Plumbers who join polypropylene water pipe need a hand-held electric socket fusion welder. It melts the outside of a pipe and the inside of a fitting, so that the two can be pushed together into one piece. They use it on ladders, in shafts and at the bench, on dusty sites, for hours a day. They want sizes 32 and 50 ready at once, and to change sizes themselves with one key. The 32 joints are often made on pipe already fixed near a wall. The heated faces are wiped while still warm.

If the temperature control sticks on, the tool must cut its own heating for good. No 12 mm finger may reach live parts. At the bench it plugs into our present stand, whose socket is 24 × 42 mm and 28 mm deep.

We expect to sell 50,000 a year and aim for a factory cost of 15 euros. We make electric heating appliances, with moulding, assembly, machining, foundry, press, welding and finishing shops, and regular suppliers of forgings, extrusions, wire goods, rubber and electrical parts.

| Target | Limit |
|---|---|
| Heated sizes at 260 °C, half depth (DVS 2208 type A) | 50: socket 50.02, spigot 49.46, depth 20 mm; 32: 32.03, 31.50, 16 mm |
| Temperature | 260 ± 10 °C; settable 60 to 270 °C |
| Ready from cold | 5 min, also on 10 % low mains |
| Supply | 220 V, CEE 7/7; earth path under 0.1 Ω; cord pull 60 N |
| Push of pipe and fitting | 150 N each, opposed; 60 N on one side alone; no lasting bend |
| Weight on grip, heated end held | 150 N, no lasting bend |
| Grip surface | 60 °C at most |
| Centre of 32 pipe to wall | 22 mm at most |
| Size without cord | 360 × 150 × 90 mm |
| Mass with both sizes and cord | 1.3 kg |

## Design

The joint sets the loads. The pipe goes into a hot socket and the fitting onto a hot spigot, each with up to 150 N. If the two share an axis, these pushes cancel. What bends the tool is the 60 N left over when one hand pushes harder, and the fitter's weight on the grip.

**Two joints on one blade**

I bolt each spigot and its cup back to back on a flat aluminium plate 13 mm thick, so that the opposed pushes pass straight through it. The two pairs could sit one above the other, which makes a shorter tool. But their axes need 54 mm between them, so each would lie about 27 mm off the grip's axis, and 60 N would twist the wrist with 1.6 N m. In line there is no such twist, and the length allows it. The 32 pair goes outermost, 19.5 mm from the tip. With the 50 pair there, the 32 centre would be at least 54 + 27 = 81 mm from the wall.

The dies are 54 and 36 mm across, and could stand 49 mm apart. But a 50 fitting more than 66 mm across would then touch the 32 spigot, and one with a 10 mm wall, like that of the thickest 50 pipe, measures 70 mm. So the 50 pair sits 54 mm from the 32 pair, nearer the handle. That clears fittings up to 76 mm and lengthens neither the blade nor the lever of the 60 N. They are turned from 6061-T6 and coated with PTFE for release. They are turned cold and bare but must be right hot and coated: over 240 K aluminium grows 0.56 %, and the coat adds 0.025 mm a side. A taper of 0.15 mm a side lets the plastic go. One M6 × 30 stainless screw passes through spigot and plate and takes 9 mm of thread in the cup, so one key changes a pair. At 2.5 N m it pulls about 2.5 / (0.2 × 0.006) = 2.1 kN. Aluminium grows more than the screw, so the joint tightens as it heats; a spring washer keeps it tight after cooling.

**Heat in five minutes**

Plate and dies come to about 0.39 kg. Heating them by 240 K takes 0.39 × 0.9 × 240 = 84 kJ. At 600 W that is 140 s before losses, and 173 s on 10 % low mains. A 400 W heater on low mains would need 260 s and leave 40 s for all losses, so I take 600 W: 2.7 A and 81 Ω.

Cartridge heaters would need long drilled holes with an air gap round each. Instead a bought U-shaped tubular element, 6.5 mm across, is cast into the plate. It passes either side of the die holes and turns round the outer one, with 3.25 mm of metal over it. About 234 mm lies buried, so its surface carries 600 / (π × 0.65 × 23.4) = 12.6 W/cm². At 50,000 a year gravity die casting in A356 suits this. The plate is parted at mid-thickness with 2° of draft, then faced, drilled and tapped.

**Keeping it from the hand**

A cast neck back to the handle would be simplest, but it would carry the heat too. A neck of the plate's section, 13 × 72 mm, conducts some 15 times as much as two perforated steel shields of the same length, which at their weakest row keep about 173 mm² between them. So the plate is clamped between two 1.2 mm S355 shields. Their flanges bolt to the control box over a 2 mm mica pad. The shields are one part used twice, for the cost aim. Each sits 0.7 mm off centre, so that their lips lap and close the sides over the live element ends.

The one-sided push loads these flanges. At the outer die, 60 N × 137.5 mm / 14.2 mm between the webs gives 581 N in one web. With 8.9 mm to the screws and a bend 75 mm wide, the stress is 581 × 8.9 / 18 = 287 MPa, under the steel's 355.

**Control and its failure**

A thermostat disc on the plate has one fixed temperature. An electronic control holds closer, but costs more and needs a cool place for its board. The cost aim decides for a capillary thermostat, 50 to 300 °C: its bulb lies in the plate, its dial on the cool box, and it switches the heater directly. The green lamp across the element shows heating; the red one across the contacts shows ready.

A 360 °C thermal fuse lies in a second pocket, 10 mm from the bulb, and opens for good if the contacts stick. One small steel keeper holds both in. With it off, they draw back into the box, so neither needs the casting disturbed.

The thermostat is 36 × 30 mm and 27 mm deep with its capsule, too big for a grip. It therefore goes in a box between grip and plate, 69 × 44 × 100 mm. A die-cast box would need machining and conduct more heat, so I fold it from 1 mm DC01 strip, close it with two welded caps and fit a flat cover. Doubling the sheet of box, cover and leg would add about a quarter of a kilogram and break the mass limit.

The front wall alone is too weak. It should begin to yield with 106 N on the grip, short of the 150 N. Under the one-sided push, each of the two screws beside the pulled web passes on 581 / 2 = 291 N, 5 mm from the side wall. Some 13 mm of sheet beside its hole bear this, and at 1 mm thick they would see 291 × 5 / (13 × 1² / 6) = 670 MPa. So a backing plate of 2 mm S355, 41 × 72 mm, is spot-welded inside the wall and carries the screws' weld nuts. At twice the thickness it bears four times the load for the same stress: 4 × 106 = 424 N on the grip, edgewise to the blade, and 168 MPa under the push. It weighs 39 g.

The handle is a 20 × 1 mm steel tube. The one-sided push puts 60 × 207.5 = 12.5 N m on its root, or 46 MPa. It is welded to a 2 mm plate inside the back wall, which also seats the cord's strain relief. A moulded TPE grip is stretched over the tube, with a flange to stop the hand. The leg, a folded tube of 23 × 41 mm, fits the stand with 0.5 mm a side. It is 30 mm long in a 28 mm socket, so its weld stays clear of the rim.

Element, thermostat, fuse, lamps, cord set, terminal block and fasteners are bought.

**Putting it together**

The box, handle and leg are welded and powder coated, with threads and earth points masked. The grip goes on, then the cord is fed through it and its bush snapped in from inside. Pad and heater are bolted to the front and the earth rings joined on one stud. Fuse and bulb pass through the pad into the plate, and the keeper follows. The cover comes with lamps and thermostat fitted; the knob and dies go on last.

**Against the brief**

The folding foot, thicker steel, dust protection and thermostat stop asked for below are not yet in the model that follows, and they hold up its release.

- Heated sizes: met by calculation, within 0.01 mm, at the right depths.
- Temperature: the 60 to 270 °C range is met; ± 10 °C is to be tested.
- Ready in 5 min: to be tested; 173 s plus losses on low mains.
- Supply: 220 V and CEE 7/7 are met. Earth resistance and cord pull are to be tested.
- Opposed pushes: met, since they cancel through the plate, and 150 N puts only 150 / 930 = 0.16 MPa on the 32 cup's seat.
- 60 N on one side: to be tested. By calculation shields, backing plate and tube hold.
- 150 N on the grip: missed across the blade, as on an upright pipe. There 150 × 118 / 14.2 = 1246 N in one web gives 616 MPa in the shield's bend and 360 MPa in the backing plate. Both must be thicker, and the heat they pass worked out again. Edgewise, by calculation the backing plate holds 424 N; a sample is then to be loaded both ways.
- Grip at 60 °C: to be tested.
- Wall distance: met, 19.5 mm.
- Size: met as modelled, 322 × 130 × 79 mm, over knob and cup; to be measured again with the foot folded.
- Mass: not yet shown. The tool as modelled comes to about 1.19 kg by estimate, which leaves 0.11 kg for the foot and the thicker steel; to be weighed with them.
- Stand and one-key die change: met.
- Finger: met; no opening lets through more than 8 mm.
- Dust, long days and warm wiping: not shown. The box's three vents let dust in and must be screened or closed; thermostat and PTFE coat need a life test.
- Stuck control: the fuse provides for it; to be tested. The margin is thin: it may open from 340 °C, and a first heat-up at full dial without dies, on high mains, may bring it to about 338 °C. So the thermostat must get an end stop at 270 °C, all that the brief asks.
- Cost: not costed; to be worked out against the 15 euros before release. Folded strip, identical shields, the cast-in element and the plain thermostat serve it.

Two more limits remain. Out of its stand the tool tips onto its hot plate. A folding foot must hold it up with the plate clear of the ground, fold away clear of the stand's rim, and be tried on a slope with both pairs on. Its hinge, stop and spread have still to be worked out. And a 50 fitting more than 76 mm across touches the 32 spigot, so that pair must then come off. Whether so wide a fitting is in use has to be asked. If it is, the blade must grow; the size limit leaves 38 mm for it, but the 60 N gets a longer lever, so shields and backing plate must be worked out again.

design.py (build123d, millimetres) builds the pieces and their assembly, and ends with product, the parts list, where each made piece names the folder of its shop programs. Its other words: bodies: what moves as one, the first standing still; joins: how the copies of a body hold; joints: a tree, each at 0 in the pose drawn; after: joints that move first; holds_by: the pair that keeps a setting, or hand, or load; cables: drawn only; order: each copy with the way it comes from, and how far; show: about six seconds of the product at work; stands: false if it is held, hung or bolted down; along: threaded on before the wire is fixed; beside: lies by the product; in_place: wound, tied or threaded where it sits; yearly: how many are made in a year; spec: the ratings, loads, sizes and flows of such a product; harnesses: wires and cables with their ends, holds and runs, cut to length. Part 1 of 2:

FILE: design.py
"""Socket fusion welder for polypropylene pipe, 220 V 600 W, with die pairs 50 and 32."""
from math import cos, pi, radians, sin, tan

from build123d import *


UP, DOWN = (Align.CENTER, Align.CENTER, Align.MIN), (Align.CENTER, Align.CENTER, Align.MAX)
SIDES = (-1, 1)
NEAR, FAR, FORE, AFT = (90, 0, 0), (-90, 0, 0), (0, 90, 0), (0, -90, 0)  # turn z to the knob's side, away from it, to the tip, to the cord
EDGE_BREAK = 0.3  # on machined edges that a hand meets

# Sheet steel
T, BEND_R = 1, 0.5  # thickness and inside radius
M3_CLEAR, M4_CLEAR = 3.2, 4.5

# Box: its front face is x = 0
BOX_L, BOX_W, BOX_H = 69, 44, 100
LEG_L, LEG_W, LEG_H = 23, 41, 30
LEG_SEAM = 13  # from the leg's front
SEAM = 0.2
BOX_X, AXIS_Z = -BOX_L / 2, LEG_H + BOX_H / 2
VENT_D, VENT_Z = 8, 40  # two in the back wall, one in the front
PORT_W, PORT_L = 11, 37  # window behind the pad's ports
BACKING_W, BACKING_H, BACKING_T, BACKING_R = 41, 72, 2, 2  # inside the front wall, from bend to bend; it takes the flange screws' weld nuts
CAP_PLAY, CAP_FLANGE = 0.3, 12  # the caps lie against the return flanges; the spot welds draw the play shut
CAP_L, CAP_W = BOX_L - 2 * (T + BEND_R), BOX_W - 2 * T - CAP_PLAY
COVER_L, COVER_GAP = 52, 0.5
COVER_SCREW_X, COVER_SCREW_Z = 15, 44
CSK_HOLE, CSK_D, CSK_HEAD, CSK_RIM = 3.8, 5, 6.3, 0.15  # the sheet takes only a shallow countersink, so the heads stand proud
WELD_NUTS = {3: (4.5, 7.5, 3, 0.55), 4: (6, 9, 3.5, 0.65)}  # DIN 929: hole, across flats, height, pilot
LAMP_X, LAMP_Z, LAMP_HOLE = 11, 24.5, 10.2
DIAL_Z, SPINDLE_HOLE = -17.5, 10

# Heat break
PAD_L, PAD_W, PAD_T, PAD_R, PAD_PORT = 75, 43, 2, 4, 6
SHIELD_L, SHIELD_H, SHIELD_LIP = 45, 81, 9.5
SHIELD_T, SHIELD_R = 1.2, 1  # thickness and inside radius
SHIELD_SHIFT = 0.7  # each shield stands off the middle, so that the lips lap
FLANGE_SCREW_Y, FLANGE_SCREW_Z, FLANGE_HOLE = 16, 30, 5
HOLE_D, HOLE_X, HOLE_PITCH, HOLE_ROW, HOLE_COLUMNS, HOLE_ROWS = 4, 9.5, 8, 7, 3, 11
NOTCH_DEPTH, NOTCH_FLOOR, NOTCH_MOUTH, NOTCH_R = 9, 29, 41, 3
SLOT_L = 7

# Heater plate
PLATE_T, PLATE_H, PLATE_DRAFT = 13, 72, 2
TIP_R, TAPER, WAIST_R = 19.5, 16, 120
ROOT_X, EAR_X, EAR_Z, PLATE_R = 43, 33, 22, 2
PLATE_SCREW_X, PLATE_SCREW_Z = 40, 30  # M4 through both shields
STATIONS = {50: 85.5, 32: 139.5}  # pipe size: x of its die pair
DIE_HOLE = 6.6
OVAL_X, OVAL_L, OVAL_W, OVAL_DEPTH = 51, 22, 7.5, 0.5
ELEMENT_D, ELEMENT_Z = 6.5, 13
ELEMENT_END, PIN_D, PIN_L = 31, 2.5, 10
BEAD_D, BEAD_L, BEAD_BORE, BEAD_FLOOR = 6, 14, 3.5, 4  # each bead covers its live pin and the lead's weld
EARTH_TAG_X, EARTH_TAG_L, EARTH_TAG_W, EARTH_TAG_T = 18, 18, 4, 0.8  # welded under the lower leg's sheath

# The thermostat's bulb and the thermal fuse lie in pockets in the plate's root, behind one keeper on its far face
BULB_D, BULB_L, BULB_HOLE, BULB_Z = 4, 34, 4.1, -5.5
FUSE_D, FUSE_L, FUSE_HOLE, FUSE_Z, FUSE_LEAD_Y = 6, 20, 6.1, 4.5, 1.2
KEEPER_W, KEEPER_FOOT, KEEPER_LEG, KEEPER_GAP = 7, 11, 10, 0.3
KEEPER_X, KEEPER_Z, KEEPER_DEPTH, KEEPER_DRILL = 48, -1, 8, 10.5  # its M3 screw
KEEPER_REACH = KEEPER_X - ROOT_X + KEEPER_GAP + T  # from the screw to the leg's outer face

# Dies, DVS 2208 type A. Pipe size: spigot and cup bore (taken as coated, at 260 C, at half the depth), weld depth, outside
DIES = {50: (49.46, 50.02, 20, 54), 32: (31.5, 32.03, 16, 36)}
DIE_TAPER = 0.15  # a side, over the weld depth
GROWTH, COAT = 23.5e-6 * (260 - 20), 0.025  # the dies are turned cold and bare
COLLAR_T = 5.5  # alike, so that a wide fitting clears its neighbour's collar
SEAT_D, SEAT_DEPTH = 12.5, 1.6  # for the wide spring washer under the screw's head
BOSS_D, BOSS_H = 13, 3.5  # in the cup, inside the pipe: 1.5 d of thread
SPIGOT_WALL, SPIGOT_FLOOR, DIE_NOSE_R, DIE_R, DIE_EDGE = 2.5, 8, 1.8, 1, 0.5
CUP_FLOOR, DIE_SCREW_L, DIE_THREAD = 6, 30, 6  # the cups' bosses and their floors, tapped M6

# Handle
TUBE_D, TUBE_WALL, TUBE_L = 20, 1, 90
GRIP_D, GRIP_L, GRIP_END = 25, 94, 3
HANDLE_PLATE_W, HANDLE_PLATE_H, HANDLE_PLATE_T, HANDLE_PLATE_R, TUBE_PORT = 40, 56, 2, 3, 26  # inside the back wall
GRIP_FIT, WELD_ROOM = 1, 2.5
GUARD_D, GUARD_T, BUTT_D, BUTT_T = 35, 4, 29, 3.5
POCKET_L, POCKET_W, POCKET_DEPTH, POCKET_Z, POCKET_PITCH, POCKETS_ALONG, POCKETS_ROUND = 20, 5.8, 0.6, 30, 23.5, 3, 9
PIT, PIT_DEPTH, PIT_Z, PIT_PITCH, PITS_ALONG, PITS_ROUND = 1.2, 0.5, 8.5, 2.2, 5, 36
HATCH_W, HATCH_H, HATCH_PITCH, HATCH_ANGLE, HATCHES = 0.9, 0.15, 1.8, 30, 9  # slanted ribs on the pockets' floors
CORD_D, CORD_HOLE, CORD_MOUTH_R = 6.4, 6, 2.5  # H05RN-F 3G0.75; the grip's end hugs it in a bell mouth
HANK_X, HANK_Y, HANK_R, HANK_TURNS, TIE_W, TIE_T, TIE_ANGLE = -110, 93, 38, 6, 4, 0.6, -15  # the 1.6 m cord lies coiled in the twist ties that it comes in
HANK_H = (HANK_TURNS - 1) * CORD_D

# Cord bush, to its data sheet
BUSH_HOLE, BUSH_FLATS, BUSH_PANEL = 12, 10.8, 2.4  # panel hole, across its flats, thickest panel
BUSH_HEAD, BUSH_HEAD_T, BUSH_LENGTH = 15, 6.4, 16
BUSH_RIDGE, BUSH_RIDGE_W, BUSH_RIDGE_PITCH = 0.5, 1.5, 4  # how far each ridge bites into the cord's sheath

# Knob
KNOB_D, KNOB_H, KNOB_GAP, KNOB_WALL, KNOB_DRAFT = 51, 23.5, 1, 2, 2
SKIRT_RIM, SKIRT_H, KNOB_FLATS = 1.8, 6.5, 28
DISH_D, DISH_DEPTH = 22, 0.4
HUB_WALL, HUB_L, HUB_BORE, RIB_T = 1.5, 11.5, 6.65, 1.2  # at its floor the bore takes spindle and spring with 0.05 to spare
KNOB_SPRING_D, KNOB_SPRING_T, KNOB_SPRING_L = 6.85, 0.3, 9  # drawn free; the hub narrows its slit
TONGUE_W, TONGUE_L, TONGUE_PRESS = 3.5, 8, 0.15  # its tongue, drawn free, presses on the flat with about 35 N
DIAL_TURN, TICK_FIRST, TICK_STEP, TICK_DEPTH = 270, 45, 9, 0.25  # a tick for each 10 K from 50 to 300 C, read at the top
LONG_TICK, SHORT_TICK = (4.5, 0.9), (3, 0.5)

# Thermostat, with the usual 6 mm D spindle and two M4 at 28; small body, short bulb and tube to the maker's order
STAT_L, STAT_W, STAT_H, STAT_SPAN, FRAME_T = 36, 30, 24, 28, 1.5
CAPSULE_D, CAPSULE_H, TAB_X, TAB_Z, TAB_L, TAB_W, TAB_T = 20, 3, 9, -20, 8, 6.3, 0.8
SPINDLE_D, SPINDLE_FLAT, SPINDLE_L, FLAT_L = 6, 4.6, 23, 12
KNOB_SEAT = SPINDLE_L - T - KNOB_GAP  # the spindle's tip bears here
CAPILLARY_D, COIL_TURNS, COIL_PITCH, STRAIGHT_X = 1, 2.5, 2.5, -5  # it runs straight from there to the bulb
SLEEVE_D, SLEEVE_BORE = 2.2, 1.1  # over the capillary where it lies free in the box

# Lamps, terminals, plug
LENS_D, LENS_TOP, LENS_H, LENS_RIM, LENS_EYE, EYE_DEPTH, FACET_PITCH = 13, 11.5, 9, 1.5, 7, 0.3, 1.3
LAMP_D, LAMP_L, LAMP_NUT, LAMP_NUT_T, TAG_X, TAG_L = 10, 10, 13, 3, 2.5, 6.5
STUD_X, STUD_Z, STUD_L, STUD_FLANGE, LUG_T, TOOTHED_T = -46, 85, 10, 1, 0.8, 0.5
EARTH_TAB_X, EARTH_TAB_Z, EARTH_TAB_FOOT, EARTH_TAB_RISE = -38, 87, 10, 3.5  # on the cover
BLOCK_X, BLOCK_Z, BLOCK_L, BLOCK_W, BLOCK_H, BLOCK_STUD_L = -36, 105, 25, 18, 14, 12  # the upper cap's flange keeps the terminal block from turning
SADDLE_W, SADDLE_H, POLE_Y, POLE_Z, POLE_D, POLE_L, POLE_BORE, CLAMP_X = 9, 7, 8, 5, 4.4, 12, 2.8, 3.5
SPRING_WASHERS = {3: (3.1, 6.2, 0.8), 4: (4.1, 7.6, 0.9), 6: (6.1, 11.8, SEAT_DEPTH)}  # bore, outside, height
PLUG_D, PLUG_NOSE, PLUG_PIN, PLUG_PIN_L, PLUG_PITCH = 36.8, 17.5, 4.8, 19, 19  # CEE 7/7
PLUG_EARTH_Y, PLUG_CHANNEL, PLUG_FLOOR = -10, 9, 15.2
PLUG_L, PLUG_CORD_Z, PLUG_NECK, PLUG_SLEEVE, PLUG_RIBS, PLUG_RIB_PITCH = 32, -24.5, 27, 34, 3, 2.3


def folded_ring(length, width, t=T, r=BEND_R):
    """Section of sheet folded round a rectangle of this outside size."""
    RectangleRounded(length, width, r + t)
    RectangleRounded(length - 2 * t, width - 2 * t, r, mode=Mode.SUBTRACT)


def rounded_outline(corners):
    """Face from corners (x, y, radius)."""
    with BuildSketch() as outline:
        Polygon(*[c[:2] for c in corners], align=None)
        for x, y, r in corners:
            if r:
                fillet(outline.vertices().sort_by_distance((x, y, 0))[0], r)
    return outline.sketch


FLANGE_SCREWS = [(a * FLANGE_SCREW_Y, b * FLANGE_SCREW_Z) for a in SIDES for b in SIDES]  # y, z
PORTS = [(-ELEMENT_Z, PAD_PORT), (BULB_Z, BULB_D + 1), (FUSE_Z, FUSE_D + 1), (ELEMENT_Z, PAD_PORT)]  # z, diameter; bulb and fuse pass through theirs
VENTS = [(-1, -VENT_Z), (-1, VENT_Z), (1, VENT_Z)]  # wall, z


def make_shell():
    with BuildPart() as shell:
        with BuildSketch():
            folded_ring(BOX_L, BOX_W)
            with Locations((0, -BOX_W / 2)):
                Rectangle(COVER_L + 2 * COVER_GAP, 4 * T, mode=Mode.SUBTRACT)
        extrude(amount=BOX_H / 2, both=True)
        for wall, z in VENTS:
            with BuildSketch(Plane.YZ):
                with Locations((0, z)):
                    Circle(VENT_D / 2)
            extrude(amount=wall * BOX_L, mode=Mode.SUBTRACT)
        with BuildSketch(Plane.YZ):
            SlotOverall(PORT_L, PORT_W, rotation=90)
            with Locations(*FLANGE_SCREWS):
                Circle(M4_CLEAR / 2)
        extrude(amount=BOX_L, mode=Mode.SUBTRACT)
        with BuildSketch(Plane.YZ):  # room for the handle tube and its weld
            Circle(TUBE_PORT / 2)
        extrude(amount=-BOX_L, mode=Mode.SUBTRACT)
    return shell.part


def make_handle_plate():
    with BuildPart() as plate:
        with BuildSketch():
            RectangleRounded(HANDLE_PLATE_W, HANDLE_PLATE_H, HANDLE_PLATE_R)
        extrude(amount=HANDLE_PLATE_T)
        with BuildSketch():  # seat of the cord bush
            Circle(BUSH_HOLE / 2)
            Rectangle(BUSH_HOLE, BUSH_FLATS, mode=Mode.INTERSECT)
        extrude(amount=HANDLE_PLATE_T, mode=Mode.SUBTRACT)
    return plate.part


def make_backing_plate():
    with BuildPart() as plate:
        with BuildSketch():
            RectangleRounded(BACKING_W, BACKING_H, BACKING_R)
            SlotOverall(PORT_L, PORT_W, rotation=90, mode=Mode.SUBTRACT)
            with Locations(*FLANGE_SCREWS):
                Circle(WELD_NUTS[4][0] / 2, mode=Mode.SUBTRACT)
        extrude(amount=BACKING_T)
    return plate.part


def make_end_cap():
    """A channel, its outer face on z = 0; the flange at -y takes the cover's weld nuts."""
    with BuildPart() as cap:
        with BuildSketch(Plane.YZ):
            with Locations((0, CAP_FLANGE)):
                folded_ring(CAP_W, 2 * CAP_FLANGE)
            split(bisect_by=Plane.XZ.offset(-CAP_FLANGE))
        extrude(amount=CAP_L / 2, both=True)
        with BuildSketch(Plane.XZ):
            with Locations(*[(s * COVER_SCREW_X, BOX_H / 2 - COVER_SCREW_Z) for s in SIDES]):
                Circle(WELD_NUTS[3][0] / 2)
        extrude(amount=BOX_W, mode=Mode.SUBTRACT)
    return cap.part


def make_leg():
    with BuildPart() as leg:
        with BuildSketch():
            folded_ring(LEG_L, LEG_W)
            with Locations((LEG_L / 2 - LEG_SEAM, -LEG_W / 2)):
                Rectangle(SEAM, 4 * T, mode=Mode.SUBTRACT)
        extrude(amount=LEG_H)
    return leg.part


def make_handle_tube():
    with BuildPart() as tube:
        Cylinder(TUBE_D / 2, TUBE_L, align=UP)
        Hole(TUBE_D / 2 - TUBE_WALL)
    return tube.part


COVER_SCREWS = [(a * COVER_SCREW_X, b * COVER_SCREW_Z) for a in SIDES for b in SIDES]
COVER_HOLES = [(0, DIAL_Z, SPINDLE_HOLE), *[(s * STAT_SPAN / 2, DIAL_Z, M4_CLEAR) for s in SIDES], *[(s * LAMP_X, LAMP_Z, LAMP_HOLE) for s in SIDES]]


def make_cover():
    with BuildPart() as cover:
        with BuildSketch():
            RectangleRounded(COVER_L, BOX_H, BEND_R)
            for x, y, d in COVER_HOLES:
                with Locations((x, y)):
                    Circle(d / 2, mode=Mode.SUBTRACT)
        extrude(amount=T)
        with Locations(*[(x, y, T) for x, y in COVER_SCREWS]):
            CounterSinkHole(CSK_HOLE / 2, CSK_D / 2, counter_sink_angle=90)
    return cover.part


def make_pad():
    with BuildPart() as pad:
        with BuildSketch():
            RectangleRounded(PAD_W, PAD_L, PAD_R)
            with Locations(*FLANGE_SCREWS):
                Circle(M4_CLEAR / 2, mode=Mode.SUBTRACT)
            for z, d in PORTS:  # they keep the leads off the edges of the shell's window
                with Locations((0, z)):
                    Circle(d / 2, mode=Mode.SUBTRACT)
        extrude(amount=PAD_T)
    return pad.part


SHIELD_HOLES = [(HOLE_X + HOLE_PITCH * (i + (j + 1) % 2 / 2), HOLE_ROW * (j - HOLE_ROWS // 2)) for i in range(HOLE_COLUMNS) for j in range(HOLE_ROWS)]
SHIELD_SLOTS = [(PLATE_SCREW_X - PAD_T, s * PLATE_SCREW_Z) for s in SIDES]
SHIELD_NOTCH = [(SHIELD_L, -NOTCH_MOUTH / 2, NOTCH_R), (SHIELD_L - NOTCH_DEPTH, -NOTCH_FLOOR / 2, NOTCH_R), (SHIELD_L - NOTCH_DEPTH, NOTCH_FLOOR / 2, NOTCH_R), (SHIELD_L, NOTCH_MOUTH / 2, NOTCH_R)]
LIP_START = SHIELD_T + SHIELD_R + 0.8  # the lips begin clear of the flange's bend
FLANGE_W = (PAD_W - PLATE_T) / 2
FLANGE_HOLES = [(s * FLANGE_SCREW_Z - SHIELD_SHIFT, PLATE_T / 2 - FLANGE_SCREW_Y) for s in SIDES]


def make_shield():
    """The web's inner face is z = 0 and the flange's seat x = 0; the lips point to +z, the flange to -z."""
    with BuildPart() as shield:
        with BuildSketch(Plane.YZ.offset(LIP_START)):
            with Locations((0, SHIELD_LIP - SHIELD_T)):
                folded_ring(SHIELD_H, 2 * SHIELD_LIP, SHIELD_T, SHIELD_R)
            split(bisect_by=Plane.XZ.offset(SHIELD_T - SHIELD_LIP))
        extrude(amount=SHIELD_L - LIP_START)
        with BuildSketch(Plane.XZ):
            with Locations((FLANGE_W, -FLANGE_W)):
                folded_ring(2 * FLANGE_W, 2 * FLANGE_W, SHIELD_T, SHIELD_R)
            Rectangle(LIP_START, FLANGE_W, align=(Align.MIN, Align.MAX), mode=Mode.INTERSECT)
        extrude(amount=PAD_L / 2, both=True)
        fillet(shield.edges().filter_by(Axis.X).group_by(Axis.Z)[0], PAD_R)
        with BuildSketch():
            add(rounded_outline([(SHIELD_L, -SHIELD_H / 3, 0), *SHIELD_NOTCH, (SHIELD_L, SHIELD_H / 3, 0), (2 * SHIELD_L, 0, 0)]))
            with Locations(*SHIELD_HOLES):
                Circle(HOLE_D / 2)
            with Locations(*SHIELD_SLOTS):
                SlotOverall(SLOT_L, M4_CLEAR, rotation=90)
        extrude(amount=SHIELD_T, dir=(0, 0, -1), mode=Mode.SUBTRACT)
        with BuildSketch(Plane.YZ):
            with Locations(*FLANGE_HOLES):
                Circle(FLANGE_HOLE / 2)
        extrude(amount=SHIELD_T, mode=Mode.SUBTRACT)
    return shield.part


def make_element():
    """Sheath of the hairpin, which turns round the outer die screw."""
    with BuildPart() as element:
        with BuildLine():
            Line((ELEMENT_END, -ELEMENT_Z), (STATIONS[32], -ELEMENT_Z))
            CenterArc((STATIONS[32], 0), ELEMENT_Z, -90, 180)
            Line((STATIONS[32], ELEMENT_Z), (ELEMENT_END, ELEMENT_Z))
        with BuildSketch(Plane.YZ.offset(ELEMENT_END)):
            with Locations((-ELEMENT_Z, 0)):
                Circle(ELEMENT_D / 2)
        sweep()
    return element.part


def make_element_bead():
    with BuildPart() as bead:
        Cylinder(BEAD_D / 2, BEAD_L, align=UP)
        with Locations((0, 0, BEAD_FLOOR)):
            Cylinder(BEAD_BORE / 2, BEAD_L, align=UP, mode=Mode.SUBTRACT)
    return bead.part


def make_element_pin():
    with BuildPart() as pin:
        Cylinder(PIN_D / 2, PIN_L - BEAD_FLOOR, align=UP)
    return pin.part


def make_element_tag():
    with BuildPart() as tag:
        Box(EARTH_TAG_L, EARTH_TAG_W, EARTH_TAG_T, align=(Align.MIN, Align.CENTER, Align.MAX))
    return tag.part


def make_fuse():
    """Closed ceramic cartridge. Link and joints are potted in it, and both insulated leads leave at z = 0."""
    with BuildPart() as fuse:
        Cylinder(FUSE_D / 2, FUSE_L, align=UP)
        fillet(fuse.edges().group_by(Axis.Z)[-1], 1)
    return fuse.part


def make_keeper():
    """An angle: the foot's outer face is z = 0, round the screw; the leg stands at -y."""
    with BuildPart() as keeper:
        with BuildSketch(Plane.YZ):
            with Locations((KEEPER_FOOT - KEEPER_REACH, KEEPER_LEG)):
                folded_ring(2 * KEEPER_FOOT, 2 * KEEPER_LEG)
                Rectangle(KEEPER_FOOT, KEEPER_LEG, align=Align.MAX, mode=Mode.INTERSECT)
        extrude(amount=KEEPER_W / 2, both=True)
        Hole(M3_CLEAR / 2)
    return keeper.part


def plate_outline():
    """The blade and its two ears, at the parting."""
    tip, taper = STATIONS[32], radians(TAPER)
    point = tip + TIP_R / sin(taper)
    waist = point - PLATE_H / 2 / tan(taper)
    half = [(ROOT_X, EAR_Z, PLATE_R), (EAR_X, EAR_Z, PLATE_R), (EAR_X, PLATE_H / 2, PLATE_R), (waist, PLATE_H / 2, WAIST_R)]
    return rounded_outline([*[(x, -y, r) for x, y, r in half], (point, 0, TIP_R), *half[::-1]])


def plate_casting(stock=0):
    """The plate as cast, parted on z = 0, with stock on both faces; the element's room is not yet taken out."""
    with BuildPart() as casting:
        with BuildSketch():
            add(plate_outline())
        extrude(amount=PLATE_T / 2 + stock, taper=PLATE_DRAFT)
        mirror(about=Plane.XY)
        with BuildSketch(Plane.XY.offset(PLATE_T / 2 - OVAL_DEPTH)):
            with Locations((OVAL_X, 0)):
                SlotOverall(OVAL_L, OVAL_W, rotation=90)
        extrude(amount=OVAL_DEPTH + stock, taper=-10, mode=Mode.SUBTRACT)
    return casting.part


def make_heater_plate():
    with BuildPart() as plate:
        add(plate_casting())
        faces = plate.faces().sort_by(Axis.Z)
        chamfer(faces[0].outer_wire().edges() + faces[-1].outer_wire().edges(), EDGE_BREAK)
        add(make_element(), mode=Mode.SUBTRACT)
        with Locations(*[(x, 0) for x in STATIONS.values()]):
            Hole(DIE_HOLE / 2)
        with Locations(*[(PLATE_SCREW_X, s * PLATE_SCREW_Z) for s in SIDES]):
            Hole(M4_CLEAR / 2)
        for y, d, depth in ((BULB_Z, BULB_HOLE, BULB_L), (FUSE_Z, FUSE_HOLE, FUSE_L)):
            with Locations(Location((ROOT_X, y, 0), FORE)):
                Cylinder(d / 2, depth, align=UP, mode=Mode.SUBTRACT)
        with Locations((KEEPER_X, KEEPER_Z, -PLATE_T / 2)):  # M3
            Cylinder(1.5, KEEPER_DEPTH, align=UP, mode=Mode.SUBTRACT)
            Cylinder(1.25, KEEPER_DRILL, align=UP, mode=Mode.SUBTRACT)
    return plate.part


def cold_radius(hot, coat):
    return round(hot / 2 / (1 + GROWTH) + coat + DIE_TAPER / 2, 2)


def spigot_section(size):
    """Corners (radius, z, fillet), from the base round the outside to the floor."""
    spigot, _, depth, outside = DIES[size]
    r, rim, top, seat = cold_radius(spigot, -COAT), outside / 2, COLLAR_T + depth, SPIGOT_FLOOR - SEAT_DEPTH
    return [(DIE_HOLE / 2, 0, 0), (rim - DIE_EDGE, 0, 0), (rim, DIE_EDGE, 0), (rim, COLLAR_T, DIE_R), (r, COLLAR_T, DIE_EDGE), (r - DIE_TAPER, top, DIE_NOSE_R),
            (r - SPIGOT_WALL, top, EDGE_BREAK), (r - SPIGOT_WALL, SPIGOT_FLOOR, DIE_NOSE_R), (SEAT_D / 2, SPIGOT_FLOOR, 0), (SEAT_D / 2, seat, 0), (DIE_HOLE / 2, seat, 0)]


def cup_section(size):
    _, bore, depth, outside = DIES[size]
    r, rim, top, boss = cold_radius(bore, COAT), outside / 2, CUP_FLOOR + depth, CUP_FLOOR + BOSS_H
    return [(DIE_THREAD / 2, 0, 0), (rim - DIE_EDGE, 0, 0), (rim, DIE_EDGE, 0), (rim, top, DIE_EDGE), (r, top, DIE_R), (r - DIE_TAPER, CUP_FLOOR, DIE_EDGE),
            (BOSS_D / 2, CUP_FLOOR, DIE_EDGE), (BOSS_D / 2, boss, 0), (DIE_THREAD / 2, boss, 0)]


def turned(section):
    with BuildPart() as piece:
        with BuildSketch(Plane.XZ):
            add(rounded_outline(section))
        revolve(axis=Axis.Z)
    return piece.part


def make_spigot_50():
    return turned(spigot_section(50))


def make_spigot_32():
    return turned(spigot_section(32))


def make_cup_50():
    return turned(cup_section(50))


def make_cup_32():
    return turned(cup_section(32))


def grip_outside():
    """The grip before its bore; z = 0 lies against the box."""
    r = GRIP_D / 2
    with BuildPart() as grip:
        add(turned([(0, 0, 0), (GUARD_D / 2, 0, 1), (GUARD_D / 2, GUARD_T - 1, 1.5), (r, GUARD_T, 2), (r, GRIP_L - BUTT_T - 1, 2),
                    (BUTT_D / 2, GRIP_L - BUTT_T, 1.5), (BUTT_D / 2, GRIP_L, 1.5), (0, GRIP_L, 0)]))
        with BuildPart(mode=Mode.PRIVATE) as ribs:
            with BuildSketch(Plane.YZ):
                with GridLocations(0, HATCH_PITCH, 1, HATCHES):
                    Rectangle(2 * POCKET_W, HATCH_W, rotation=HATCH_ANGLE)
            extrude(amount=GRIP_D)
            Cylinder(r - POCKET_DEPTH + HATCH_H, GRIP_L, rotation=(0, 0, 180), mode=Mode.INTERSECT)
        with BuildPart(mode=Mode.PRIVATE) as pocket:
            with BuildSketch(Plane.YZ):
                SlotOverall(POCKET_L, POCKET_W, rotation=90)
            extrude(amount=GRIP_D)
            Cylinder(r - POCKET_DEPTH, GRIP_L, rotation=(0, 0, 180), mode=Mode.SUBTRACT)
            add(ribs.part, mode=Mode.SUBTRACT)
        with Locations(*[(0, 0, POCKET_Z + i * POCKET_PITCH) for i in range(POCKETS_ALONG)]), PolarLocations(0, POCKETS_ROUND):
            add(pocket.part, mode=Mode.SUBTRACT)
        with Locations(*[(0, 0, PIT_Z + i * PIT_PITCH) for i in range(PITS_ALONG)]), PolarLocations(r, PITS_ROUND, 180 / PITS_ROUND):
            Box(2 * PIT_DEPTH, PIT, PIT, mode=Mode.SUBTRACT)
    return grip.part


def grip_bore():
    """The tube's seat and the cord's bell mouth; it runs 1 past the grip's end."""
    r, floor, mouth = (TUBE_D - GRIP_FIT) / 2, GRIP_L - GRIP_END, CORD_HOLE / 2 + CORD_MOUTH_R + 1
    return turned([(0, 0, 0), (r + WELD_ROOM, 0, 0), (r, WELD_ROOM, 0), (r, floor, 0.5), (CORD_HOLE / 2, floor, 0), (CORD_HOLE / 2, GRIP_L, CORD_MOUTH_R),
                   (mouth, GRIP_L, 0), (mouth, GRIP_L + 1, 0), (0, GRIP_L + 1, 0)])


def make_grip():
    with BuildPart() as grip:
        add(grip_outside())
        add(grip_bore(), mode=Mode.SUBTRACT)
    return grip.part


def knob_body(wall=0, sunk=0):
    """Skirt and eight-sided grip; with a wall, the room inside them; sunk lowers the skirt's face."""
    rim, root = KNOB_D / 2 - wall, KNOB_FLATS / 2 - wall
    slope = 2 * (SKIRT_H - SKIRT_RIM) / (KNOB_D - KNOB_FLATS)
    rise = wall * slope - wall - sunk
    with BuildPart() as body:
        add(turned([(0, 0, 0), (rim, 0, 0), (rim - 0.05, SKIRT_RIM + rise, 0), (root - 1, SKIRT_H + slope + rise, 0), (0, SKIRT_H + slope + rise, 0)]))
        with BuildSketch():
            RegularPolygon(root + 0.2, 8, major_radius=False, rotation=22.5)
        extrude(amount=KNOB_H - wall, taper=KNOB_DRAFT)
        fillet(body.edges().group_by(Axis.Z)[-1], 0.8 if wall else 0.3)
    return body.part


def spindle_section(d):
    """The spindle's D, grown evenly to this diameter."""
    Circle(d / 2)
    with Locations((0, SPINDLE_FLAT + d / 2)):
        Rectangle(2 * SPINDLE_D, 2 * SPINDLE_D, mode=Mode.SUBTRACT)


def make_knob():
    with BuildPart() as knob:
        add(knob_body())
        with BuildPart(mode=Mode.PRIVATE) as ticks:
            for angle in (0, *range(TICK_FIRST, DIAL_TURN + 1, TICK_STEP)):
                length, width = SHORT_TICK if angle % TICK_FIRST else LONG_TICK
                with PolarLocations(KNOB_D / 2 - 0.8 - length / 2, 1, 90 + angle):
                    Box(length, width, SKIRT_H, align=UP)
            add(knob_body(sunk=TICK_DEPTH), mode=Mode.SUBTRACT)
        add(ticks.part, mode=Mode.SUBTRACT)
        with Locations((0, 0, KNOB_H)):
            Cone(DISH_D / 2 - DISH_DEPTH, DISH_D / 2, DISH_DEPTH, align=DOWN, mode=Mode.SUBTRACT)
        add(knob_body(KNOB_WALL), mode=Mode.SUBTRACT)
        with BuildSketch(Plane.XY.offset(KNOB_SEAT + 0.5)):
            spindle_section(HUB_BORE + 2 * HUB_WALL)
            with PolarLocations(0, 2, angular_range=180):
                Rectangle(KNOB_FLATS - 2 * KNOB_WALL, RIB_T)
        extrude(amount=-HUB_L - 0.5, taper=0.55)
        with BuildSketch(Plane.XY.offset(KNOB_SEAT)):  # takes the spring for a 6 mm D spindle
            spindle_section(HUB_BORE)
        extrude(amount=-HUB_L, taper=-0.55, mode=Mode.SUBTRACT)
        chamfer(knob.faces().filter_by(Plane.XY).sort_by_distance((0, 0, KNOB_SEAT - HUB_L))[0].inner_wires()[0].edges(), 0.4)
    return knob.part


def make_knob_spring():
    """Split D sleeve with a bowed tongue lanced from its flat side. The barbs that bite into the hub are not drawn"""
    flat = SPINDLE_FLAT - SPINDLE_D / 2
    wall = flat + (KNOB_SPRING_D - SPINDLE_D) / 2 - KNOB_SPRING_T
    bow = [(wall, -TONGUE_L), (flat - TONGUE_PRESS, -TONGUE_L / 2), (wall, 0)]
    with BuildPart() as spring:
        with BuildSketch():
            spindle_section(KNOB_SPRING_D)
        extrude(amount=-KNOB_SPRING_L)
        with BuildSketch():
            spindle_section(KNOB_SPRING_D - 2 * KNOB_SPRING_T)
            Rectangle(0.8, SPINDLE_D, align=(Align.CENTER, Align.MAX))
        extrude(amount=-KNOB_SPRING_L, mode=Mode.SUBTRACT)
        Box(TONGUE_W + 0.4, SPINDLE_D, TONGUE_L, align=(Align.CENTER, Align.MIN, Align.MAX), mode=Mode.SUBTRACT)
        with BuildSketch(Plane.YZ):
            Polygon(*[(y + KNOB_SPRING_T, z) for y, z in bow], *bow[::-1], align=None)
        extrude(amount=TONGUE_W / 2, both=True)
    return spring.part


def make_thermostat_frame():
    """z = 0 lies against the back of the cover."""
    with BuildPart() as frame:
        Box(STAT_L + 2, 20, FRAME_T, align=DOWN)
        with GridLocations(STAT_L + 1, 0, 2, 1):
            Box(1, 12, 14, align=DOWN)
        Hole(SPINDLE_D / 2 + 0.1)
        with GridLocations(STAT_SPAN, 0, 2, 1):
            Hole(2)
    return frame.part


def make_thermostat_body():
    with BuildPart() as body:
        with BuildSketch(Plane.XY.offset(-FRAME_T)):
            RectangleRounded(STAT_L, STAT_W, 3)
        extrude(amount=FRAME_T - STAT_H)
        with Locations((0, 0, -STAT_H)):
            Cylinder(CAPSULE_D / 2, CAPSULE_H, align=DOWN)
        with Locations(*[(s * TAB_X, (STAT_W + TAB_L) / 2, TAB_Z) for s in SIDES]):
            Box(TAB_W, TAB_L, TAB_T)  # push-on tabs
        with Locations((0, 0, -FRAME_T)):
            Hole(SPINDLE_D / 2 + 0.1, 3)
            with GridLocations(STAT_SPAN, 0, 2, 1):
                Hole(2.2, 5)
    return body.part


def make_thermostat_spindle():
    with BuildPart() as spindle:
        with Locations((0, 0, SPINDLE_L)):
            Cylinder(SPINDLE_D / 2, SPINDLE_L + 4, align=DOWN)
        chamfer(spindle.edges().group_by(Axis.Z)[-1], 0.5)
        with Locations((0, SPINDLE_FLAT, SPINDLE_L)):
            Box(SPINDLE_D, SPINDLE_D, FLAT_L, align=DOWN, mode=Mode.SUBTRACT)
    return spindle.part


def capillary_bends():
    """From the capsule through a spare coil to the front wall, in the thermostat's coordinates."""
    r, z = -DIAL_Z, -STAT_H - CAPSULE_H - CAPILLARY_D / 2
    coil = [Vector(0, -r * (-1) ** half, z - COIL_PITCH * half / 2) for half in range(int(2 * COIL_TURNS) + 1)]
    wall = Vector(STRAIGHT_X - BOX_X, r + BULB_Z, T - BOX_W / 2)
    bends = [TangentArc((0, 0, z), coil[0], tangent=(1, 0, 0))]
    for point in (*coil[1:], (coil[-1] + wall) / 2, wall):
        bends.append(TangentArc(bends[-1] @ 1, point, tangent=bends[-1] % 1))
    return bends


def make_thermostat_sensor():
    bends = capillary_bends()
    run = PolarLine(bends[-1] @ 1, ROOT_X - STRAIGHT_X, 0)
    with BuildPart() as sensor:
        for way in (*bends, run):
            with BuildSketch(Plane(way @ 0, z_dir=way % 0)):
                Circle(CAPILLARY_D / 2)
            sweep(path=way)
        with Locations(Location(run @ 1, FORE)):
            Cylinder(BULB_D / 2, BULB_L, align=UP)
    return sensor.part


def make_capillary_sleeve():
    bends = capillary_bends()[1:]  # the first lies on the capsule
    with BuildPart() as sleeve:
        for way in bends:
            with BuildSketch(Plane(way @ 0, z_dir=way % 0)):
                Circle(SLEEVE_D / 2)
                Circle(SLEEVE_BORE / 2, mode=Mode.SUBTRACT)
            sweep(path=way)
    return sleeve.part


def make_lamp():
    """z = 0 lies on the cover."""
    r = LENS_D / 2
    with BuildPart() as lamp:
        add(turned([(0, -LAMP_L, 0), (LAMP_D / 2, -LAMP_L, 0), (LAMP_D / 2, 0, 0), (r, 0, 0), (r, LENS_RIM, 0), (r - 0.3, LENS_RIM, 0), (LENS_TOP / 2, LENS_H, 0.8),
                    (LENS_EYE / 2, LENS_H, 0), (LENS_EYE / 2, LENS_H - EYE_DEPTH, 0), (0, LENS_H - EYE_DEPTH, 0)]))
        for ring in range(3):  # facets that spread the light
            with Locations((0, 0, LENS_H - EYE_DEPTH)), PolarLocations(ring * FACET_PITCH, max(6 * ring, 1)):
                Cone(0.55, 0.2, EYE_DEPTH, align=UP)
        with Locations(*[(s * TAG_X, 0, -LAMP_L) for s in SIDES]):
            Box(0.5, 2.8, TAG_L, align=DOWN)
    return lamp.part


def make_nut(thread, flats, height):
    with BuildPart() as nut:
        with BuildSketch():
            RegularPolygon(flats / 2, 6, major_radius=False)
            Circle(thread / 2, mode=Mode.SUBTRACT)
        extrude(amount=height)
    return nut.part


def make_weld_nut(thread):
    """z = 0 lies on the sheet, with the pilot in its hole."""
    hole, flats, height, pilot = WELD_NUTS[thread]
    with BuildPart() as nut:
        add(make_nut(thread, flats, height - pilot))
        Cylinder(hole / 2 - 0.03, pilot, align=DOWN)
        Hole(thread / 2)
    return nut.part


def make_washer(bore, outside, height):
    """Spring and toothed washers too are drawn as plain rings, pressed flat"""
    with BuildPart() as washer:
        Cylinder(outside / 2, height, align=UP)
        Hole(bore / 2)
    return washer.part


def cross_recess(top, span):
    for turn in (0, 90):
        with Locations(Location((0, 0, top), (0, 0, turn))):
            Wedge(span / 3, 0.5 * span, span / 5, -span / 3, 0, 2 * span / 3, span / 5, rotation=(90, 0, 0), align=(Align.CENTER, Align.MAX, Align.CENTER), mode=Mode.SUBTRACT)


def make_pan_screw(thread, length):
    head, height = {3: (5.6, 2.4), 4: (8, 3.1)}[thread]
    with BuildPart() as screw:
        Cylinder(head / 2, height, align=UP)
        fillet(screw.edges().group_by(Axis.Z)[-1], 0.6 * height)
        Cylinder(thread / 2, length, align=DOWN)
        cross_recess(height, 0.55 * head)
    return screw.part


def make_cover_screw():
    """z = 0 is the cover's face."""
    top = (CSK_HEAD - CSK_D) / 2 + CSK_RIM
    with BuildPart() as screw:
        add(turned([(0, top - 6, 0), (1.5, top - 6, 0), (1.5, 1.5 - CSK_D / 2, 0), (CSK_HEAD / 2, top - CSK_RIM, 0), (CSK_HEAD / 2, top, 0), (0, top, 0)]))
        cross_recess(top, 3.2)
    return screw.part


def make_die_screw():
    with BuildPart() as screw:
        Cylinder(5, 6, align=UP)
        chamfer(screw.edges().group_by(Axis.Z)[-1], 0.5)
        Cylinder(DIE_THREAD / 2, DIE_SCREW_L, align=DOWN)
        with BuildSketch(Plane.XY.offset(6)):
            RegularPolygon(2.5, 6, major_radius=False)
        extrude(amount=-3.3, mode=Mode.SUBTRACT)
    return screw.part


def make_weld_stud(thread, length):
    with BuildPart() as stud:
        Cylinder(thread / 2 + 0.75, STUD_FLANGE, align=UP)
        Cylinder(thread / 2, length, align=UP)
    return stud.part


def make_earth_tab():
    """Cranked push-on tab: its foot lies on z = 0, its blade points from x = 0 to +x."""
    with BuildPart() as tab:
        Box(EARTH_TAB_FOOT, EARTH_TAB_FOOT, TAB_T, align=(Align.MAX, Align.CENTER, Align.MIN))
        Box(TAB_T, TAB_W, EARTH_TAB_RISE + TAB_T / 2, align=(Align.MAX, Align.CENTER, Align.MIN))
        with Locations((TAB_L / 2, 0, EARTH_TAB_RISE)):
            Box(TAB_L, TAB_W, TAB_T)
    return tab.part


def make_terminal_block():
    """Its foot is z = 0, and the wires enter along x."""
    with BuildPart() as block:
        with BuildSketch():
            RectangleRounded(BLOCK_W, BLOCK_L, 1.5)
        extrude(amount=BLOCK_H)
        with Locations((0, 0, SADDLE_H)):
            Box(BLOCK_W, SADDLE_W, BLOCK_H, align=UP, mode=Mode.SUBTRACT)
        with Locations(Plane.YX):
            CounterBoreHole(1.75, 2.75, 1.5)
        with Locations(*[(0, s * POLE_Y, POLE_Z) for s in SIDES]):
            Cylinder(POLE_D / 2, BLOCK_W, rotation=FORE, mode=Mode.SUBTRACT)
            with GridLocations(2 * CLAMP_X, 0, 2, 1):
                Cylinder(2.1, BLOCK_H, align=UP, mode=Mode.SUBTRACT)
    return block.part


def make_terminal():
    """One pole: a brass tube, drawn in one with its two clamp screws"""
    with BuildPart() as terminal:
        Cylinder(POLE_D / 2, POLE_L, rotation=FORE)
        with GridLocations(2 * CLAMP_X, 0, 2, 1):
            Cylinder(1.25, 4, align=UP)
            with Locations((0, 0, 5.5)):
                Cylinder(2, 1.5, align=DOWN)
                Box(0.6, 4, 1.4, mode=Mode.SUBTRACT)
        Cylinder(POLE_BORE / 2, POLE_L, rotation=FORE, mode=Mode.SUBTRACT)
    return terminal.part


def make_cord_bush():
    """Drawn closed on the cord; the head's seat is z = 0."""
    tail = BUSH_LENGTH - BUSH_HEAD_T
    with BuildPart() as bushing:
        Cylinder(BUSH_HOLE / 2 - 0.1, BUSH_PANEL + 0.1, align=DOWN)
        with Locations((0, 0, -tail)):
            Cone(BUSH_HOLE / 2 - 0.9, BUSH_HOLE / 2 + 0.5, tail - BUSH_PANEL - 0.1, align=UP)  # snaps behind the panel
        Box(2 * BUSH_HOLE, BUSH_FLATS - 0.2, 2 * BUSH_LENGTH, mode=Mode.INTERSECT)
        with BuildSketch():
            Circle(BUSH_HEAD / 2)
            Rectangle(BUSH_HEAD, BUSH_FLATS + 2.4, mode=Mode.INTERSECT)
        extrude(amount=BUSH_HEAD_T)
        fillet(bushing.faces().sort_by(Axis.Z)[-1].edges(), 0.8)
        Hole(CORD_D / 2)
        with Locations(*[(0, (-1) ** i * CORD_D / 2, i * BUSH_RIDGE_PITCH) for i in (-1, 0, 1)]):
            Box(CORD_D, 2 * BUSH_RIDGE, BUSH_RIDGE_W)  # ridges, from each half in turn, that kink and grip the cord
        Box(2 * BUSH_HOLE, 0.3, tail, align=DOWN, mode=Mode.SUBTRACT)  # split between the halves
        Box(BUSH_HEAD, 0.3, BUSH_HEAD_T, align=(Align.MAX, Align.CENTER, Align.MIN), mode=Mode.SUBTRACT)  # the other side of the head is the hinge
    return bushing.part


def make_cord_tie():
    with BuildPart() as tie:
        with BuildSketch(Plane.XZ):
            SlotCenterToCenter(HANK_H, CORD_D + 2 * TIE_T, rotation=90)
            SlotCenterToCenter(HANK_H, CORD_D, rotation=90, mode=Mode.SUBTRACT)
        extrude(amount=TIE_W / 2, both=True)
    return tie.part


def make_plug():
    """Angled CEE 7/7 plug: its face is z = 0, the cord leaves along +y."""
    with BuildPart() as plug:
        with BuildSketch():
            Circle(PLUG_D / 2)
            with GridLocations(PLUG_D, 0, 2, 1):  # for the socket's guide ribs
                Rectangle(4, 4, mode=Mode.SUBTRACT)
            with GridLocations(0, PLUG_D, 1, 2):  # for its earth clips
                Rectangle(PLUG_CHANNEL, PLUG_D - 2 * PLUG_FLOOR, mode=Mode.SUBTRACT)
        extrude(amount=-PLUG_NOSE)
        with BuildSketch(Plane.XY.offset(-PLUG_NOSE)):
            Circle(PLUG_D / 2)
        with BuildSketch(Plane.XY.offset(-PLUG_L)):
            with Locations((0, 3)):
                RectangleRounded(22, 29, 6)
        loft()
        with BuildSketch(Plane.XZ):
            with Locations((0, PLUG_CORD_Z)):
                RectangleRounded(17, 14, 3)
        extrude(amount=-PLUG_NECK, taper=2)
        with Locations(Location((0, PLUG_SLEEVE, PLUG_CORD_Z), (90, 0, 0))):
            Cylinder(CORD_D / 2 + 1, PLUG_SLEEVE - PLUG_NECK, align=UP)
            with Locations(*[(0, 0, i * PLUG_RIB_PITCH) for i in range(PLUG_RIBS)]):
                Cylinder(CORD_D / 2 + 2, PLUG_RIB_PITCH - 1, align=UP)
        with Locations((0, PLUG_EARTH_Y)):
            Hole(2.6, 16)
    return plug.part


def make_plug_pin():
    with BuildPart() as pin:
        Cylinder(PLUG_PIN / 2, PLUG_PIN_L, align=UP)
        fillet(pin.edges().group_by(Axis.Z)[-1], 1.8)
        Cylinder(3.2, 0.5, align=UP)
    return pin.part


def make_plug_earth(eye):
    """Earth strip in a channel, folded onto the face; one has the eye for a socket's earth pin."""
    with BuildPart() as strip:
        with Locations((0, -PLUG_FLOOR - 0.4, 0.4)):
            Box(5, 0.8, PLUG_NOSE - 1, align=DOWN)
        with BuildSketch():
            with Locations((0, 2 - PLUG_FLOOR)):
                Rectangle(5, 4)
            if eye:
                with Locations((0, PLUG_EARTH_Y)):
                    RectangleRounded(11, 11, 1)
                    Circle(2.6, mode=Mode.SUBTRACT)
        extrude(amount=0.4)
    return strip.part

# Places
COVER_Y, BACK_X = T - BOX_W / 2, -BOX_L
PIN_X = ELEMENT_END - PIN_L
EARTH_TAG = Location((EARTH_TAG_X, 0, AXIS_Z - ELEMENT_Z - ELEMENT_D / 2))
COVER = Location((BOX_X, COVER_Y, AXIS_Z), NEAR)
STAT = COVER * Pos(0, DIAL_Z)
PLATE = Location((0, 0, AXIS_Z), NEAR)
STUD = Location((STUD_X, BOX_W / 2 - T, STUD_Z), NEAR)
BLOCK = Location((BLOCK_X, BOX_W / 2 - T, BLOCK_Z), NEAR)
EARTH_TAB = Location((EARTH_TAB_X, COVER_Y, EARTH_TAB_Z), FAR)
HANDLE_PLATE = Plane.YZ.location * Pos(0, AXIS_Z, BACK_X + T)
BUSH_X = BACK_X + T + HANDLE_PLATE_T
KEEPER = PLATE * Location((KEEPER_X, KEEPER_Z, -PLATE_T / 2 - T), (0, 0, -90))
FUSE = Location((ROOT_X, 0, AXIS_Z + FUSE_Z), FORE)
FLANGE_SEATS = [Location((PAD_T + SHIELD_T, y, AXIS_Z + z), FORE) for y, z in FLANGE_SCREWS]
PLATE_SEATS = [PLATE * Pos(PLATE_SCREW_X, s * PLATE_SCREW_Z, PLATE_T / 2 + SHIELD_T) for s in SIDES]
ON_WASHER = {thread: Pos(0, 0, height) for thread, (_, _, height) in SPRING_WASHERS.items()}
HANK = Location((HANK_X, HANK_Y, (HANK_H + CORD_D) / 2 + TIE_T), TIE_ANGLE)
TIES = [HANK * place for place in PolarLocations(HANK_R, 2)]
PLUG = Plane((-127.5, -4.5, 25), x_dir=(0.65, 0.66, -0.36), z_dir=(0.75, -0.52, 0.41)).location

if __name__ == "__main__":
    shell, cap, leg, tube, cover, pad, shield = make_shell(), make_end_cap(), make_leg(), make_handle_tube(), make_cover(), make_pad(), make_shield()
    plate, element, bead, pin = make_heater_plate(), make_element(), make_element_bead(), make_element_pin()
    short_screw, flange_screw, long_screw = make_pan_screw(4, 6), make_pan_screw(4, 10), make_pan_screw(4, 20)
    cover_screw, die_screw, weld_nut, front_nut, terminal = make_cover_screw(), make_die_screw(), make_weld_nut(3), make_weld_nut(4), make_terminal()
    washers = {thread: make_washer(*sizes) for thread, sizes in SPRING_WASHERS.items()}
    lamp, lamp_nut, nut, plug_pin = make_lamp(), make_nut(LAMP_D, LAMP_NUT, LAMP_NUT_T), make_nut(4, 7, 3.2), make_plug_pin()
    assembly = Compound(children=[
        Location((BOX_X, 0, AXIS_Z)) * shell,  # Shell-1
        Location((BOX_X, -CAP_PLAY / 2, LEG_H)) * cap,  # End cap-1
        Location((BOX_X, -CAP_PLAY / 2, LEG_H + BOX_H), (0, 180, 0)) * cap,  # End cap-2
        *[Location((BOX_X + x, COVER_Y + T, AXIS_Z + z), FAR) * weld_nut for x, z in COVER_SCREWS],  # Weld nut
        Location((-T - BEND_R - LEG_L / 2, 0, 0)) * leg,  # Leg-1
        HANDLE_PLATE * make_handle_plate(),  # Handle plate-1
        Plane.YZ.location * Pos(0, AXIS_Z, -T - BACKING_T) * make_backing_plate(),  # Backing plate-1
        Location((BACK_X + T, 0, AXIS_Z), AFT) * tube,  # Handle tube-1
        Location((BACK_X, 0, AXIS_Z), AFT) * make_grip(),  # Grip-1
        STUD * make_weld_stud(4, STUD_L),  # Earth stud-1
        STUD * Pos(0, 0, STUD_FLANGE + 2 * LUG_T) * make_washer(4.3, 8, TOOTHED_T),  # Earth lock washer-1
        STUD * Pos(0, 0, STUD_FLANGE + 2 * LUG_T + TOOTHED_T) * nut,  # Earth nut-1
        EARTH_TAB * make_earth_tab(),  # Earth tab-1
        BLOCK * make_weld_stud(3, BLOCK_STUD_L),  # Block stud-1
        BLOCK * make_terminal_block(),  # Terminal block-1
        *[BLOCK * Pos(0, s * POLE_Y, POLE_Z) * terminal for s in SIDES],  # Terminal
        BLOCK * Pos(0, 0, SADDLE_H) * washers[3],  # Block spring washer-1
        BLOCK * Pos(0, 0, SADDLE_H) * ON_WASHER[3] * make_nut(3, 5.5, 2.4),  # Block nut-1
        *[Location((-T - BACKING_T, y, AXIS_Z + z), AFT) * front_nut for y, z in FLANGE_SCREWS],  # Front weld nut
        Plane.YZ.location * Pos(0, AXIS_Z) * pad,  # Pad-1
        Location((PAD_T, -PLATE_T / 2, AXIS_Z - SHIELD_SHIFT), FAR) * shield,  # Shield-1
        Location((PAD_T, PLATE_T / 2, AXIS_Z + SHIELD_SHIFT), NEAR) * shield,  # Shield-2
        *[place * washers[4] for place in FLANGE_SEATS],  # Flange spring washer
        *[place * ON_WASHER[4] * flange_screw for place in FLANGE_SEATS],  # Flange screw
        PLATE * plate,  # Heater plate-1
        PLATE * element,  # Element-1
        *[Location((ELEMENT_END, 0, AXIS_Z + s * ELEMENT_Z), AFT) * bead for s in SIDES],  # Element bead
        *[Location((ELEMENT_END - BEAD_FLOOR, 0, AXIS_Z + s * ELEMENT_Z), AFT) * pin for s in SIDES],  # Element pin
        EARTH_TAG * make_element_tag(),  # Element tag-1
        *[place * washers[4] for place in PLATE_SEATS],  # Plate spring washer
        *[place * ON_WASHER[4] * long_screw for place in PLATE_SEATS],  # Plate screw
        *[Location((PLATE_SCREW_X, PLATE_T / 2 + SHIELD_T, AXIS_Z + s * PLATE_SCREW_Z), FAR) * nut for s in SIDES],  # Plate nut
        FUSE * make_fuse(),  # Thermal fuse-1
        KEEPER * make_keeper(),  # Keeper-1
        KEEPER * Rot(180, 0, 0) * washers[3],  # Keeper spring washer-1
        KEEPER * Rot(180, 0, 0) * ON_WASHER[3] * make_pan_screw(3, 8),  # Keeper screw-1
        Location((STATIONS[50], -PLATE_T / 2, AXIS_Z), NEAR) * make_spigot_50(),  # Spigot 50-1
        Location((STATIONS[32], -PLATE_T / 2, AXIS_Z), NEAR) * make_spigot_32(),  # Spigot 32-1
        Location((STATIONS[50], PLATE_T / 2, AXIS_Z), FAR) * make_cup_50(),  # Cup 50-1
        Location((STATIONS[32], PLATE_T / 2, AXIS_Z), FAR) * make_cup_32(),  # Cup 32-1
        *[PLATE * Pos(x, 0, PLATE_T / 2 + SPIGOT_FLOOR - SEAT_DEPTH) * washers[6] for x in STATIONS.values()],  # Die spring washer
        *[PLATE * Pos(x, 0, PLATE_T / 2 + SPIGOT_FLOOR) * die_screw for x in STATIONS.values()],  # Die screw
        COVER * cover,  # Cover-1
        *[COVER * Pos(x, y, T) * cover_screw for x, y in COVER_SCREWS],  # Cover screw
        STAT * make_thermostat_frame(),  # Thermostat frame-1
        STAT * make_thermostat_body(),  # Thermostat body-1
        STAT * make_thermostat_spindle(),  # Thermostat spindle-1
        STAT * make_thermostat_sensor(),  # Thermostat sensor-1
        STAT * make_capillary_sleeve(),  # Capillary sleeve-1
        *[STAT * Pos(s * STAT_SPAN / 2, 0, T) * short_screw for s in SIDES],  # Thermostat screw
        STAT * Pos(0, 0, T + KNOB_GAP) * make_knob(),  # Knob-1
        STAT * Pos(0, 0, SPINDLE_L) * make_knob_spring(),  # Knob spring-1
        COVER * Pos(-LAMP_X, LAMP_Z, T) * lamp,  # Red lamp-1
        COVER * Pos(LAMP_X, LAMP_Z, T) * lamp,  # Green lamp-1
        *[COVER * Pos(s * LAMP_X, LAMP_Z, -LAMP_NUT_T) * lamp_nut for s in SIDES],  # Lamp nut
        HANDLE_PLATE * Pos(0, 0, HANDLE_PLATE_T) * make_cord_bush(),  # Cord bush-1
        PLUG * make_plug(),  # Plug-1
        *[PLUG * Pos(s * PLUG_PITCH / 2, 0) * plug_pin for s in SIDES],  # Plug pin
        PLUG * make_plug_earth(True),  # Plug earth eye-1
        PLUG * Rot(0, 0, 180) * make_plug_earth(False),  # Plug earth strip-1
        *[place * make_cord_tie() for place in TIES],  # Cord tie
    ])


def made(folder, material, finish, **more):
    return {"folder": folder, "material": material, "finish": finish, **more}


def bought(name, material, finish, grams, **more):
    return {"bought": name, "material": material, "finish": finish, "grams": grams, **more}


def thread(male, d, pitch, start, end):
    return {"male": male, "d": d, "pitch": pitch, "from": start, "to": end}


def bought_weld_nut(d, pitch, grams):
    _, _, height, pilot = WELD_NUTS[d]
    return bought(f"hexagon weld nut DIN 929 M{d}, unplated", "mild steel S235", PAINT, grams, threads=[thread(False, d, pitch, [0, 0, -pilot], [0, 0, height - pilot])])


def bought_stud(d, pitch, length, grams):
    return bought(f"weld stud M{d} x {length}, ISO 13918 PT, steel 4.8, copper plated", "mild steel S235", "copper plated steel", grams, threads=[thread(True, d, pitch, [0, 0, 2], [0, 0, length])])


PAINT = "#6e6e70 paint"
PTFE = "#7d5c48 paint"
DIE_ALLOY = "aluminium 6061-T6"  # as bought; the coat's bake softens it, and threads and seats are sized for that
HOT_SPRING = "stainless steel 17-4PH"
YELLOW_ZINC = "brass"
THERMOSTAT = "capillary thermostat 50-300 C, 250 V 16 A, compact body"
ELEMENT = "tubular heating element 220 V 600 W, U 26 x 125, for casting in"
CORD_SET = "angled mains plug CEE 7/7, 250 V 10 A, moulded on its cord, coiled and tied"
TERMINALS = "porcelain terminal block, 2 poles, 2.5 mm2, 250 V 10 A"
SENSOR = "capillary 1 x 380 in a silicone sleeve and bulb 4 x 34 of the thermostat, supplied on it"  # brazed to the thermostat, and listed apart as it goes in first
M3_SPRING_WASHER = bought("spring lock washer M3, DIN 127 B, 3.1 x 6.2 x 0.8, 17-7PH", HOT_SPRING, "stainless steel", 0.1)
M4_SPRING_WASHER = bought("spring lock washer M4, DIN 127 B, 4.1 x 7.6 x 0.9, 17-7PH", HOT_SPRING, "stainless steel", 0.2)
LAMP_THREAD = [thread(True, LAMP_D, 0.75, [0, 0, 0], [0, 0, -LAMP_L])]
CUP_THREAD = [thread(False, DIE_THREAD, 1, [0, 0, 0], [0, 0, CUP_FLOOR + BOSS_H])]


def on(place, *point):
    return list((place * Pos(*point)).position)


def tab(side):
    return {"on": "Thermostat body-1", "by": "spade 6.3", "at": on(STAT, side * TAB_X, STAT_W / 2, TAB_Z), "out": [0, 0, 1], "fitted_in_place": True}


def lamp_tab(side, lead):
    """The receptacles on these and on the thermostat's tabs are fully insulated."""
    return {"on": "Green lamp-1" if side > 0 else "Red lamp-1", "by": "spade 2.8", "at": on(COVER, side * LAMP_X + lead * TAG_X, LAMP_Z, T - LAMP_L), "out": [0, 1, 0], "row": [0, 0, 1]}


def pole(side, way):
    """Live is the lower pole and neutral the upper; the cord comes from -x."""
    return {"on": f"Terminal-{(side + 3) // 2}", "by": "ferrule", "at": on(BLOCK, way * POLE_L / 2, side * POLE_Y, POLE_Z), "out": [way, 0, 0], "fitted_in_place": True}


def element_lead(side):
    """Welded on before the bead is cemented over it"""
    return {"on": f"Element pin-{(side + 3) // 2}", "by": "weld", "at": [PIN_X, 0, AXIS_Z + side * ELEMENT_Z], "out": [-1, 0, 0], "after": "Heater plate-1"}


def fuse_lead(side):
    return {"on": "Thermal fuse-1", "by": "lead", "at": on(FUSE, 0, side * FUSE_LEAD_Y, 0), "out": [-1, 0, 0]}
